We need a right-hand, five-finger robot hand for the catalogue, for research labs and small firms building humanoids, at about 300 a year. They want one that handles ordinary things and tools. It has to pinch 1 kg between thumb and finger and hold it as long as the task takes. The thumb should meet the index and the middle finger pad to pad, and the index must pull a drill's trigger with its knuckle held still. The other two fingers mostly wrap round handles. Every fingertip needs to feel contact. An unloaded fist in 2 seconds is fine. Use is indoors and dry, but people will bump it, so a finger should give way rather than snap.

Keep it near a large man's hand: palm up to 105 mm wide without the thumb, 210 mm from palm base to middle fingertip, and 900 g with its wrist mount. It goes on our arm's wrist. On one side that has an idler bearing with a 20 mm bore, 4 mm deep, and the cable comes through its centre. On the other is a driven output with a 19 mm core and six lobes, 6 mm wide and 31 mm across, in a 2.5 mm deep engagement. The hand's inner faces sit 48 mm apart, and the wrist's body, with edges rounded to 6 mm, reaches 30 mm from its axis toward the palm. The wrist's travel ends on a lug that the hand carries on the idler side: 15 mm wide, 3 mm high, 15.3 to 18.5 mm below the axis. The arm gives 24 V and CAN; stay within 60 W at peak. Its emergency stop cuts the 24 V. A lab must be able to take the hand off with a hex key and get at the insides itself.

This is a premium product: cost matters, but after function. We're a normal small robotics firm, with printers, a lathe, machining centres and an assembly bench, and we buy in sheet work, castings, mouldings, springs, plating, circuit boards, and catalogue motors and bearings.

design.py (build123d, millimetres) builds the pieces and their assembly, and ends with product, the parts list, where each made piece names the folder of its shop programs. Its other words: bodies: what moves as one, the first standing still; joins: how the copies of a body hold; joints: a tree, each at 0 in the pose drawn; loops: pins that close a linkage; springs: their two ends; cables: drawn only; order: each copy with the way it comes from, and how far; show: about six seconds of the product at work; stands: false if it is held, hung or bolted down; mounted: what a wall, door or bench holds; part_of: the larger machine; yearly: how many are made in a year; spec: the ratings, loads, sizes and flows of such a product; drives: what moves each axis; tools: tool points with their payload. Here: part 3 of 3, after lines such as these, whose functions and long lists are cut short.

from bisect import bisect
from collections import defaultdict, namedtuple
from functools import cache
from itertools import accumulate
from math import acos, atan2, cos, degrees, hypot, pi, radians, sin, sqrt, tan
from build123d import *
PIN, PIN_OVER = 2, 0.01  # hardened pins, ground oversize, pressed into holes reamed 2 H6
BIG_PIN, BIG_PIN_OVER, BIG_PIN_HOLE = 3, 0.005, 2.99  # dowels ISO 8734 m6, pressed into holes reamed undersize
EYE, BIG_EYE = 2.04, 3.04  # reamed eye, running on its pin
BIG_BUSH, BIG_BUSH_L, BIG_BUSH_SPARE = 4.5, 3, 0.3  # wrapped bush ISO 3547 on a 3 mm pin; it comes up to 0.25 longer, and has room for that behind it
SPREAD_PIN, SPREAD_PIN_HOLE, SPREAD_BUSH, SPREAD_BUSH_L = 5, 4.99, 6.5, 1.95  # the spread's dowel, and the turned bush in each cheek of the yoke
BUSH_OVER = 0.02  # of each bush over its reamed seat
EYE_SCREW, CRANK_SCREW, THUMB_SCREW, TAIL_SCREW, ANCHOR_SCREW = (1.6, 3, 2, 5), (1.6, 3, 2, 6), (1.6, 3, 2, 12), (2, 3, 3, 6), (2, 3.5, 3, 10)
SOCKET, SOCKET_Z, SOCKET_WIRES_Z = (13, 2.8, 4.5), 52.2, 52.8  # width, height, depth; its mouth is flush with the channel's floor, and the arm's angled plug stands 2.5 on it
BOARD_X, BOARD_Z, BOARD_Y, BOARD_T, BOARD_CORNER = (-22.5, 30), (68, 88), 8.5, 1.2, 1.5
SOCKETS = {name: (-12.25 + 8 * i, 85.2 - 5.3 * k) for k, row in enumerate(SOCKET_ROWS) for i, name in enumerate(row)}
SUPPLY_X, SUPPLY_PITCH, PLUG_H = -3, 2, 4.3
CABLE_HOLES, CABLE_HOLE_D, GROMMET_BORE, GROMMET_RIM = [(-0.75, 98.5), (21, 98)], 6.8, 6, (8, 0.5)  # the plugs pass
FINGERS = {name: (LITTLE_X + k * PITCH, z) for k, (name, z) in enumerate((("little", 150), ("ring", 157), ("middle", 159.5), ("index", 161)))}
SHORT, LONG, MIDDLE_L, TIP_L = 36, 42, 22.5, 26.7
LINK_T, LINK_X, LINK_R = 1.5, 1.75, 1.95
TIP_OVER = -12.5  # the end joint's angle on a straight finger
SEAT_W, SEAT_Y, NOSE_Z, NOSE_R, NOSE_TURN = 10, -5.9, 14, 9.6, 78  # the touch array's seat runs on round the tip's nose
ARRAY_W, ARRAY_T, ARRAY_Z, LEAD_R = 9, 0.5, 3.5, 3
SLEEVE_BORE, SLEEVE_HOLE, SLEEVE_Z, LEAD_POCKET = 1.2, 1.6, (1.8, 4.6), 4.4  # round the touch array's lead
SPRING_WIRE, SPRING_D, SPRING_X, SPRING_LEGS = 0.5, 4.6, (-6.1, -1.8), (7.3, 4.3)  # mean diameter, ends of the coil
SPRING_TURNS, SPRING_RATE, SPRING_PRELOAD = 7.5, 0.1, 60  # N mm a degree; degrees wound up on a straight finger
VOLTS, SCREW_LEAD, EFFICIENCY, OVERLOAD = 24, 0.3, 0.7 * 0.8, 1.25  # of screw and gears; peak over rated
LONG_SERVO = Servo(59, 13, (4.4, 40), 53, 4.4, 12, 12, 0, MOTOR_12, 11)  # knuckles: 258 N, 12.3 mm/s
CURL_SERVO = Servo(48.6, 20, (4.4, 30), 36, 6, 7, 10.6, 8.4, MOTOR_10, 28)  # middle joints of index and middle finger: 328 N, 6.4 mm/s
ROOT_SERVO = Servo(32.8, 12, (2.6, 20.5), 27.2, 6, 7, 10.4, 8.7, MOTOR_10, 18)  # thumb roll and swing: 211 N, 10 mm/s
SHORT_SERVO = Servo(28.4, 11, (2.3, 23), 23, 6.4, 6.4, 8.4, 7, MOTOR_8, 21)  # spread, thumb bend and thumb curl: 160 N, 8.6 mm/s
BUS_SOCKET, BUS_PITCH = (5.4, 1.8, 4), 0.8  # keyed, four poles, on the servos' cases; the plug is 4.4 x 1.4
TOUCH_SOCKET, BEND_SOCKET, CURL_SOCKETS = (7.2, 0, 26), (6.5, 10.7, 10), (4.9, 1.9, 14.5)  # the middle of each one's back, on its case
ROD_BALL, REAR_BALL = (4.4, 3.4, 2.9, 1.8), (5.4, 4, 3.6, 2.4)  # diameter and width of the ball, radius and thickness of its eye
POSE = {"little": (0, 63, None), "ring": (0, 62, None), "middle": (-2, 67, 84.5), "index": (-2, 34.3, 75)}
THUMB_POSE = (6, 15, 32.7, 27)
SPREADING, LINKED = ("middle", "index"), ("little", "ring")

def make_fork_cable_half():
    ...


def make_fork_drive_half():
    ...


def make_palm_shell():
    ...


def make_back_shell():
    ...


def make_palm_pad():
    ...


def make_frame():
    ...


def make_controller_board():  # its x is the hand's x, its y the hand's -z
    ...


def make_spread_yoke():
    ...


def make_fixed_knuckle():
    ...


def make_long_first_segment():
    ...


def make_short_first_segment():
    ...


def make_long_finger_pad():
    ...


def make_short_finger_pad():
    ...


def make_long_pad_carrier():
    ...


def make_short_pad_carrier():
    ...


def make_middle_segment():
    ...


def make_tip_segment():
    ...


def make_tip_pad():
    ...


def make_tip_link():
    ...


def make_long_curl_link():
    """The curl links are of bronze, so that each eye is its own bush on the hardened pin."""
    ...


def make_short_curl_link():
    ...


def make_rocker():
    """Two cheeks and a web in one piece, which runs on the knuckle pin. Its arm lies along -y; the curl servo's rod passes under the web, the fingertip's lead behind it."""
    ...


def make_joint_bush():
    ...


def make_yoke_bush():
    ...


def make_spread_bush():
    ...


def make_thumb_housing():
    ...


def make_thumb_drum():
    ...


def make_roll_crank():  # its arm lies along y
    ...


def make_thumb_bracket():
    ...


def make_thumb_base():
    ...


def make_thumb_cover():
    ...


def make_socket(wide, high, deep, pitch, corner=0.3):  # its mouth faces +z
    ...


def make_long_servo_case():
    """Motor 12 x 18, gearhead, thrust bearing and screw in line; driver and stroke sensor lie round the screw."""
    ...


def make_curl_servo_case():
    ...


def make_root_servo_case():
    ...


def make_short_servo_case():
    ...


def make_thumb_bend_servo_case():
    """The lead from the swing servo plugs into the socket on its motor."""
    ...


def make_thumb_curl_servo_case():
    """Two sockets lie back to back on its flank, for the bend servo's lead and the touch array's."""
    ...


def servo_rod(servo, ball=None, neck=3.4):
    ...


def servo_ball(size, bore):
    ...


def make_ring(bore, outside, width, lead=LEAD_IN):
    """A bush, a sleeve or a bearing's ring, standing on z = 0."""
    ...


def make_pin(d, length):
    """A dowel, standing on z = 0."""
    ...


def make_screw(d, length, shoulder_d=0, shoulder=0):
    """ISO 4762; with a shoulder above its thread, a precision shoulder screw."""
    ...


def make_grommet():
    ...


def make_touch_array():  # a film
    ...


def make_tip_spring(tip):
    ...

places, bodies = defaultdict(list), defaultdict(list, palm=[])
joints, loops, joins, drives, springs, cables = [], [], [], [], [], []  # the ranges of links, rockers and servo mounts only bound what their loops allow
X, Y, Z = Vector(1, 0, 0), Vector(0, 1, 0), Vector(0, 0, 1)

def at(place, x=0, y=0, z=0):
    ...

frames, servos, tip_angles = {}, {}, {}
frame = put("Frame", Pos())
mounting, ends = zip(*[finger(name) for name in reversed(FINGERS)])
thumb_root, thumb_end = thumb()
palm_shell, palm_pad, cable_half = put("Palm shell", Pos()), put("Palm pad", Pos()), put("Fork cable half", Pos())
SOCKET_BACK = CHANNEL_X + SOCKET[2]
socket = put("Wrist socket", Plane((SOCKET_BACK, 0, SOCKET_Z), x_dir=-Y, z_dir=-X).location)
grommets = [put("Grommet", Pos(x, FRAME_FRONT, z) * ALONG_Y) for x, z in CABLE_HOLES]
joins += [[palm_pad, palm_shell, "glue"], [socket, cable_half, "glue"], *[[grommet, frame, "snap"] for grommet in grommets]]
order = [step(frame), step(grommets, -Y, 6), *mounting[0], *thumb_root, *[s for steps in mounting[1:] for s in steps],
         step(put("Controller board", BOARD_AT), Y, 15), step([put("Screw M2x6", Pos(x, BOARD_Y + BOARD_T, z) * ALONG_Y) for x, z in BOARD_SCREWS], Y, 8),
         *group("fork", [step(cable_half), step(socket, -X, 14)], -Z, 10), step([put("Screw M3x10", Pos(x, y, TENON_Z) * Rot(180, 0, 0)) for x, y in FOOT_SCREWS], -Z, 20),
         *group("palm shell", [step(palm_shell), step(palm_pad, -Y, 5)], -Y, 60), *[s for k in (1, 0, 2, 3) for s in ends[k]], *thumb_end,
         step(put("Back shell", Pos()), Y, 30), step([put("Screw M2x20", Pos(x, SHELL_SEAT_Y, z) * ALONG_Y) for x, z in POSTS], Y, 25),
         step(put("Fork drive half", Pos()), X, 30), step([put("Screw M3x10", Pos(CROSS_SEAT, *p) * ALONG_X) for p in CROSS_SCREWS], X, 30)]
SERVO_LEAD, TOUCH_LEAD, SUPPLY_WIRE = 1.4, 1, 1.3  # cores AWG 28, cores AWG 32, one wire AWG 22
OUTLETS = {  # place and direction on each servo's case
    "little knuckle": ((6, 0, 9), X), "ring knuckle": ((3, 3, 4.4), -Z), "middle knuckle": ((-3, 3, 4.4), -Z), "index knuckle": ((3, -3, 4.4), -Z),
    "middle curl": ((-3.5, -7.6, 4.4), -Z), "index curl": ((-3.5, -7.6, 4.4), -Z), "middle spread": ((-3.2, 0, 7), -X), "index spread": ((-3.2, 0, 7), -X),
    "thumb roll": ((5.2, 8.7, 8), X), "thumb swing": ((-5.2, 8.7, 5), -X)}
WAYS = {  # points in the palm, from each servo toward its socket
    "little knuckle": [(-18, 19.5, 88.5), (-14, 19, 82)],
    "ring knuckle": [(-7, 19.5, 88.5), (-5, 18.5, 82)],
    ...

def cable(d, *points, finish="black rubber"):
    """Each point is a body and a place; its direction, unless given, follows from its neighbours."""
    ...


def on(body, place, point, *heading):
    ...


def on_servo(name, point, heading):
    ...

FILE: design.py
def touch_lead(name):
    """It passes behind the end joint's pin and before the middle joint's, between the two links: what the one joint takes as the digit curls, 3.7, the other gives."""
    body, joint, middle_at, tip_at, _ = frames[name]
    tip, middle = name + " tip", name + " middle segment"
    return [*[on(tip, tip_at, (LINK_X, y, 7.7), Y) for y in (SEAT_Y, -0.1)], *[on(tip, tip_at, (LINK_X, LEAD_R, z), -Z) for z in (SLEEVE_Z[1], SLEEVE_Z[0])],
            on(middle, middle_at, (1.2, LEAD_R, 17.3)), on(middle, middle_at, (0, LEAD_R, 11.7)), on(body, joint, (0, -2.5, -0.9))]


for name in FINGERS:
    (carrier, base, first_at), (first, joint, *_), s = frames[name + " knuckle"], frames[name], -1 if name == "index" else 1
    length, x, bow = (LONG, 1.8 * s, [(3.2, 5.6, -8.8), (7.5, 7.6, -13), (10, 15, -22)]) if name in SPREADING else (SHORT, 2.2, [(1.5, 4.5, -11), (6.5, 2.5, -19.5), (8.5, 10, -28)])
    # It crosses the curl link on the thumb's side and passes behind the knuckle's pin; the knuckle takes 3.9 over its range and the spread 1.5, which the bow beside the servo holds
    cable(TOUCH_LEAD, *touch_lead(name), on(first, joint, (1.2, -1.5, -9)), *[on(first, first_at, p) for p in ((1.2, 3.2, length / 2), (x, 4, 8), (x, 2.9, 0.6))],
          on(carrier, base, (x, 3.2, -3)), *[on(carrier, base, (u * s, v, w)) for u, v, w in bow], on_servo(name + " knuckle", Vector(TOUCH_SOCKET) + Z * BUS_SOCKET[2], -Z))
for name, (x, z) in SOCKETS.items():
    cable(SERVO_LEAD, on_servo(name, *OUTLETS[name]), *[("palm", Vector(p)) for p in WAYS[name]], ("palm", Vector(x, BOARD_Y + BOARD_T + PLUG_H, z), -Y))
# The thumb's lead starts in the drum, so the roll takes none of it. Its bow behind the clevis has 8 to spare, and the swing takes 7.
# It then lies in the bracket's groove, and is drawn with the base closed, where it needs the most
drum_at, bracket_at, base_at = frames["thumb root"]
cable(SERVO_LEAD, on_servo("thumb swing", (3.5, 0, 17), X + Z * 1.5), on("thumb drum", drum_at, (-14, 0.3, -4.2), X), *[on("thumb drum", drum_at, (x, y, -5)) for x, y in ((-3, 7.5), (-1.5, 7.5), (0.5, 7))],
      on("thumb bracket", bracket_at, (8, 3.7, -5.6), X * 4 - Z), *[on("thumb bracket", bracket_at, (x, 3.7, z)) for x, z in ((15.2, -9.4), (18.3, -10.2))],
      *[on("thumb base", base_at, p) for p in ((-4, 9, 3.2), (-5.6, 8.3, 8.2))], on_servo("thumb bend", Vector(BEND_SOCKET) + Z * BUS_SOCKET[2], -Z))
cable(TOUCH_LEAD, on_servo("thumb bend", (4.4, 8.1, 21), Y), *[on("thumb base", base_at, p) for p in ((-5.3, 6, 7.2), (-3.7, 10, 7.7), (0.6, 10.7, 9))], on_servo("thumb curl", Vector(CURL_SOCKETS) - Z * BUS_SOCKET[2], Z))
cable(TOUCH_LEAD, *touch_lead("thumb"), *[on("thumb base", base_at, p) for p in ((1.2, 2, 33.5), (2.8, 8.9, 28))], on_servo("thumb curl", Vector(CURL_SOCKETS) + Z * BUS_SOCKET[2], -Z))
for k, finish in zip((1.5, 0.5, -0.5, -1.5), ("red plastic", "black plastic", "yellow plastic", "green plastic")):  # 24 V, return, CAN high and low
    x, y = SUPPLY_X + k * SUPPLY_PITCH, -k * (SUPPLY_WIRE + 0.05)
    cable(SUPPLY_WIRE, ("palm", Vector(SOCKET_BACK, -k * SUPPLY_PITCH, SOCKET_WIRES_Z), X), ("palm", Vector(-17.4, y, 54.2)), ("palm", Vector(x - 6.7, y, 58.2), X), ("palm", Vector(x + 0.6, 7.5, 60.3)),
          ("palm", Vector(x, 10.2, 65.5)), ("palm", Vector(x, BOARD_Y + BOARD_T + 1, BOARD_Z[0] + 1), Z), finish=finish)

if __name__ == "__main__":
    def copies(piece, shape):
        return [place * shape for place in places[piece]]

    assembly = Compound(children=[
        *copies("Fork cable half", make_fork_cable_half()),  # Fork cable half
        *copies("Fork drive half", make_fork_drive_half()),  # Fork drive half
        *copies("Palm shell", make_palm_shell()),  # Palm shell
        *copies("Back shell", make_back_shell()),  # Back shell
        *copies("Thumb cover", make_thumb_cover()),  # Thumb cover
        *copies("Frame", make_frame()),  # Frame
        *copies("Spread yoke", make_spread_yoke()),  # Spread yoke
        *copies("Fixed knuckle", make_fixed_knuckle()),  # Fixed knuckle
        *copies("Long first segment", make_long_first_segment()),  # Long first segment
        *copies("Short first segment", make_short_first_segment()),  # Short first segment
        *copies("Middle segment", make_middle_segment()),  # Middle segment
        *copies("Tip segment", make_tip_segment()),  # Tip segment
        *copies("Thumb housing", make_thumb_housing()),  # Thumb housing
        *copies("Thumb drum", make_thumb_drum()),  # Thumb drum
        *copies("Roll crank", make_roll_crank()),  # Roll crank
        *copies("Thumb bracket", make_thumb_bracket()),  # Thumb bracket
        *copies("Thumb base", make_thumb_base()),  # Thumb base
        *copies("Palm pad", make_palm_pad()),  # Palm pad
        *copies("Long finger pad", make_long_finger_pad()),  # Long finger pad
        *copies("Short finger pad", make_short_finger_pad()),  # Short finger pad
        *copies("Tip pad", make_tip_pad()),  # Tip pad
        *copies("Long curl link", make_long_curl_link()),  # Long curl link
        *copies("Short curl link", make_short_curl_link()),  # Short curl link
        *copies("Tip link", make_tip_link()),  # Tip link
        *copies("Rocker", make_rocker()),  # Rocker
        *copies("Long pad carrier", make_long_pad_carrier()),  # Long pad carrier
        *copies("Short pad carrier", make_short_pad_carrier()),  # Short pad carrier
        *copies("Joint bush", make_joint_bush()),  # Joint bush
        *copies("Yoke bush", make_yoke_bush()),  # Yoke bush
        *copies("Spread bush", make_spread_bush()),  # Spread bush
        *copies("Controller board", make_controller_board()),  # Controller board
        *copies("Long servo case", make_long_servo_case()),  # Long servo case
        *copies("Long servo rod", servo_rod(LONG_SERVO, ROD_BALL, 4.6)),  # Long servo rod
        *copies("Servo ball", servo_ball(ROD_BALL, EYE)),  # Servo ball
        *copies("Anchor ball", servo_ball(REAR_BALL, BIG_PIN + 0.01)),  # Anchor ball
        *copies("Curl servo case", make_curl_servo_case()),  # Curl servo case
        *copies("Curl servo rod", servo_rod(CURL_SERVO, ROD_BALL, 12)),  # Curl servo rod
        *copies("Curl servo ball", servo_ball(ROD_BALL, EYE)),  # Curl servo ball
        *copies("Curl anchor ball", servo_ball(REAR_BALL, BIG_PIN + 0.01)),  # Curl anchor ball
        *copies("Root servo case", make_root_servo_case()),  # Root servo case
        *copies("Root servo rod", servo_rod(ROOT_SERVO)),  # Root servo rod
        *copies("Short servo case", make_short_servo_case()),  # Short servo case
        *copies("Thumb bend servo case", make_thumb_bend_servo_case()),  # Thumb bend servo case
        *copies("Thumb curl servo case", make_thumb_curl_servo_case()),  # Thumb curl servo case
        *copies("Short servo rod", servo_rod(SHORT_SERVO, neck=5.2)),  # Short servo rod
        *copies("Touch array", make_touch_array()),  # Touch array
        *copies("Little tip spring", make_tip_spring(tip_angles["little"])),  # Little tip spring
        *copies("Ring tip spring", make_tip_spring(tip_angles["ring"])),  # Ring tip spring
        *copies("Middle tip spring", make_tip_spring(tip_angles["middle"])),  # Middle tip spring
        *copies("Index tip spring", make_tip_spring(tip_angles["index"])),  # Index tip spring
        *copies("Thumb tip spring", make_tip_spring(tip_angles["thumb"])),  # Thumb tip spring
        *copies("Wrist socket", make_socket(*SOCKET, SUPPLY_PITCH, 1.1)),  # Wrist socket
        *copies("Grommet", make_grommet()),  # Grommet
        *copies("Lead sleeve", make_ring(SLEEVE_BORE, SLEEVE_HOLE - 0.03, SLEEVE_Z[1] - SLEEVE_Z[0], 0.05)),  # Lead sleeve
        *copies("Wrapped bush", make_ring(BIG_EYE, BIG_BUSH + BUSH_OVER, BIG_BUSH_L)),  # Wrapped bush
        *copies("Drum bearing outer ring", make_ring(18.2, 21, 4, 0.2)),  # Drum bearing outer ring
        *copies("Drum bearing inner ring", make_ring(15, 17.8, 4, 0.2)),  # Drum bearing inner ring
        *copies("Eye screw", make_screw(*EYE_SCREW)),  # Eye screw
        *copies("Crank screw", make_screw(*CRANK_SCREW)),  # Crank screw
        *copies("Thumb screw", make_screw(*THUMB_SCREW)),  # Thumb screw
        *copies("Tail screw", make_screw(*TAIL_SCREW)),  # Tail screw
        *copies("Anchor screw", make_screw(*ANCHOR_SCREW)),  # Anchor screw
        *copies("Pin 2x5", make_pin(2, 5)),  # Pin 2x5
        *copies("Pin 2x6", make_pin(2, 6)),  # Pin 2x6
        *copies("Pin 2x8", make_pin(2, 8)),  # Pin 2x8
        *copies("Pin 2x8.5", make_pin(2, 8.5)),  # Pin 2x8.5
        *copies("Pin 2x9", make_pin(2, 9)),  # Pin 2x9
        *copies("Pin 2x10", make_pin(2, 10)),  # Pin 2x10
        *copies("Pin 2x14", make_pin(2, 14)),  # Pin 2x14
        *copies("Pin 2x15", make_pin(2, 15)),  # Pin 2x15
        *copies("Pin 2x16", make_pin(2, 16)),  # Pin 2x16
        *copies("Pin 2x17", make_pin(2, 17)),  # Pin 2x17
        *copies("Pin 3x6", make_pin(3, 6)),  # Pin 3x6
        *copies("Pin 3x18", make_pin(3, 18)),  # Pin 3x18
        *copies("Pin 3x22", make_pin(3, 22)),  # Pin 3x22
        *copies("Pin 5x9", make_pin(SPREAD_PIN, 9)),  # Pin 5x9
        *copies("Screw M1.6x5", make_screw(1.6, 5)),  # Screw M1.6x5
        *copies("Screw M2x6", make_screw(2, 6)),  # Screw M2x6
        *copies("Screw M2x20", make_screw(2, 20)),  # Screw M2x20
        *copies("Screw M2.5x6", make_screw(2.5, 6)),  # Screw M2.5x6
        *copies("Screw M3x10", make_screw(3, 10)),  # Screw M3x10
    ])

GREY, RUBBER, STEEL = "#4a4a4f anodised aluminium", "#141416 plastic", "ground steel"


def made(name, material, finish):
    return {name: {"folder": name.lower().replace(" ", "_"), "material": material, "finish": finish}}


def bought(name, what, material, finish, grams, **more):
    return {name: {"bought": what, "material": material, "finish": finish, "grams": grams, **more}}


def shoulder_screw(name, size, grams):
    d, length, shoulder_d, shoulder = size
    thread = {"male": True, "d": d, "pitch": {1.6: 0.35, 2: 0.4}[d], "from": [0, 0, -shoulder], "to": [0, 0, -shoulder - length]}
    return bought(name, f"precision shoulder screw {shoulder_d} x {shoulder}, M{d}, class 12.9", "alloy steel, 12.9", "blackened steel", grams, threads=[thread])


def unit(size, build):
    return (f"micro linear servo actuator, brushless motor {size.drive.size} {build}, {size.drive.torque} mN m, {size.drive.rpm} rpm, geared {size.ratio}:1 to a roller screw of lead {SCREW_LEAD}, "
            f"{size.drawn_in:g} pin to pin, stroke {size.stroke}, {VOLTS} V {VOLTS * size.amps:.1f} W peak, {size.thrust} N rated, {size.peak} N peak, {size.speed:g} mm/s without load, "
            "end stops, driver, stroke and current sensing built in, RS-485")


LONG_UNIT, CURL_UNIT = unit(LONG_SERVO, "in line, ball eyes"), unit(CURL_SERVO, "beside the screw, ball eyes")
ROOT_UNIT, SHORT_UNIT = unit(ROOT_SERVO, "beside the screw"), unit(SHORT_SERVO, "beside the screw")
pieces = {}
for entry in (
    *[made(name, "aluminium 6061-T6", GREY) for name in ("Fork cable half", "Fork drive half", "Palm shell", "Back shell", "Thumb cover")],
    *[made(name, "aluminium 7075-T6", GREY) for name in ("Frame", "Spread yoke", "Fixed knuckle", "Long first segment", "Short first segment", "Middle segment", "Tip segment",
                                                         "Thumb housing", "Thumb drum", "Roll crank", "Thumb bracket", "Thumb base")],
    *[made(name, "rubber NBR", RUBBER) for name in ("Palm pad", "Long finger pad", "Short finger pad")],
    made("Tip pad", "rubber NBR", "#08080a plastic"),
    *[made(name, "stainless spring steel 301", "stainless steel") for name in ("Tip link", "Long pad carrier", "Short pad carrier")],
    *[made(name, "phosphor bronze", "bronze") for name in ("Long curl link", "Short curl link", "Rocker", "Joint bush", "Yoke bush", "Spread bush")],
    made("Controller board", "FR4", "green plastic"),
    bought("Long servo case", LONG_UNIT, "steel", "blackened steel", 21), bought("Long servo rod", LONG_UNIT, "steel", STEEL, 1.3),
    bought("Servo ball", LONG_UNIT, "steel", "chrome", 0.25), bought("Anchor ball", LONG_UNIT, "steel", "chrome", 0.35),
    bought("Curl servo case", CURL_UNIT, "steel", "blackened steel", 17), bought("Curl servo rod", CURL_UNIT, "steel", STEEL, 1.6),
    bought("Curl servo ball", CURL_UNIT, "steel", "chrome", 0.25), bought("Curl anchor ball", CURL_UNIT, "steel", "chrome", 0.35),
    bought("Root servo case", ROOT_UNIT, "steel", "blackened steel", 15), bought("Root servo rod", ROOT_UNIT, "steel", STEEL, 1.1),
    *[bought(f"{name} servo case", SHORT_UNIT, "steel", "blackened steel", 10) for name in ("Short", "Thumb bend", "Thumb curl")], bought("Short servo rod", SHORT_UNIT, "steel", STEEL, 1),
    bought("Touch array", "piezoresistive touch sensor, flexible film 9 x 23, 6 x 12 cells, 24 V 0.05 W, RS-485, with lead and plug", "polyimide", "#b06a1c plastic", 0.3),
    *[bought(f"{name.title()} tip spring", f"torsion spring, music wire {SPRING_WIRE}, mean diameter {SPRING_D}, {SPRING_TURNS} turns, {SPRING_RATE} N mm a degree, wound up {SPRING_PRELOAD + angle - TIP_OVER:.0f} degrees",
             "spring steel", STEEL, 0.2, flexible=True)
      for name, angle in tip_angles.items()],
    bought("Wrist socket", "keyed 4-pole low-profile socket for an angled plug, 2 mm pitch, 6 A, with leads and the board's plug", "PA6", "black plastic", 0.4),
    bought("Grommet", f"snap-in rubber grommet for a {CABLE_HOLE_D} hole", "rubber EPDM", "black rubber", 0.04),
    bought("Lead sleeve", "silicone sleeving, bore 1.2, wall 0.2, cut to length", "silicone", "black rubber", 0.003),
    bought("Wrapped bush", "wrapped composite bush 3 x 4.5 x 3", "bronze", "bronze", 0.2),
    *[bought(f"Drum bearing {ring} ring", "ball bearing 6702, 15 x 21 x 4", "bearing steel", STEEL, 1.7) for ring in ("outer", "inner")],
    shoulder_screw("Eye screw", EYE_SCREW, 0.25), shoulder_screw("Crank screw", CRANK_SCREW, 0.27), shoulder_screw("Thumb screw", THUMB_SCREW, 0.4),
    shoulder_screw("Tail screw", TAIL_SCREW, 0.7), shoulder_screw("Anchor screw", ANCHOR_SCREW, 0.9),
    *[bought(name, f"hardened dowel pin {d:g} x {length:g}, " + (f"ground {PIN_OVER} oversize" if d == PIN else "m6, ISO 8734"), "hardened steel, 60 HRC", "blackened steel", round(0.0062 * d * d * length, 2))
      for name in places if name.startswith("Pin") for d, length in [map(float, name[4:].split("x"))]],
    *[{name: {"bought": "ISO4762 " + name[6:], "finish": "blackened steel"}} for name in places if name.startswith("Screw")],
):
    pieces.update(entry)


def finger_to(name, *angles):
    """Spread, knuckle and middle joint, from the flat hand."""
    return {f"{name} {joint}": to - drawn for joint, to, drawn in zip(("spread", "knuckle", "middle joint"), angles, POSE[name]) if name in SPREADING or joint == "knuckle"}


def thumb_to(*angles):
    return {f"thumb {joint}": s * (to - drawn) for joint, s, to, drawn in zip(("roll", "swing", "bend", "middle joint"), (1, 1, -1, 1), angles, THUMB_POSE)}


def hand_to(fingers, thumb):
    return {joint: value for moves in (*[finger_to(name, *fingers[name]) for name in FINGERS], thumb_to(*thumb)) for joint, value in moves.items()}


OPEN = dict.fromkeys(FINGERS, (0, 1, 1))
product = {
    "name": "Five-finger robot hand, right",
    "yearly": 300,
    "pieces": pieces,
    "bodies": bodies,
    "joins": joins,
    "joints": joints,
    "loops": loops,
    "drives": drives,
    "springs": springs,
    "cables": cables,
    "order": order,
    "tools": [{"on": frames[name][4], "at": at(frames[name][3], 0, -8, 19), "payload_kg": 1} for name in ("index", "thumb")],
    "stands": False,
    "mounted": ["Fork cable half-1", "Fork drive half-1"],
    "part_of": "humanoid robot's arm",
    "show": [
        {"move": hand_to(OPEN, (6, 15, 68, 2)), "seconds": 1.4},
        {"move": hand_to({**OPEN, "middle": (5, 1, 1), "index": (12, 1, 1)}, (48, 10, 68, 2)), "seconds": 0.7},
        {"move": hand_to(OPEN, (1, 40, 55, 2)), "seconds": 0.7},
        {"move": hand_to({**OPEN, "middle": (-4, 1, 1), "index": (-12, 72.4, 25.5)}, (1, 65.8, 31.5, 1.5)), "seconds": 1},
        {"move": hand_to({**OPEN, "middle": (-4, 30, 15), "index": (0, 30, 15)}, (1, 80, 45, 3)), "seconds": 0.6},
        {"move": hand_to({**OPEN, "middle": (-12, 73.9, 30), "index": (0, 20, 15)}, (1, 90, 31.5, 4.6)), "seconds": 0.7},
        {"move": hand_to({**OPEN, "middle": (-2, 45, 30), "index": (0, 20, 15)}, (6, 60, 58, 10)), "seconds": 0.5},
        {"move": hand_to({**POSE, "index": (-2, 64, 87)}, (6, 60, 58, 37)), "seconds": 1.2},
        {"move": hand_to({**POSE, "index": (-2, 25, 45)}, (6, 15, 45, 27)), "seconds": 0.8},
        {"move": hand_to(POSE, THUMB_POSE), "seconds": 0.6},
    ],
    "spec": {"grams": 790, "volts": VOLTS, "watts": 60},
}
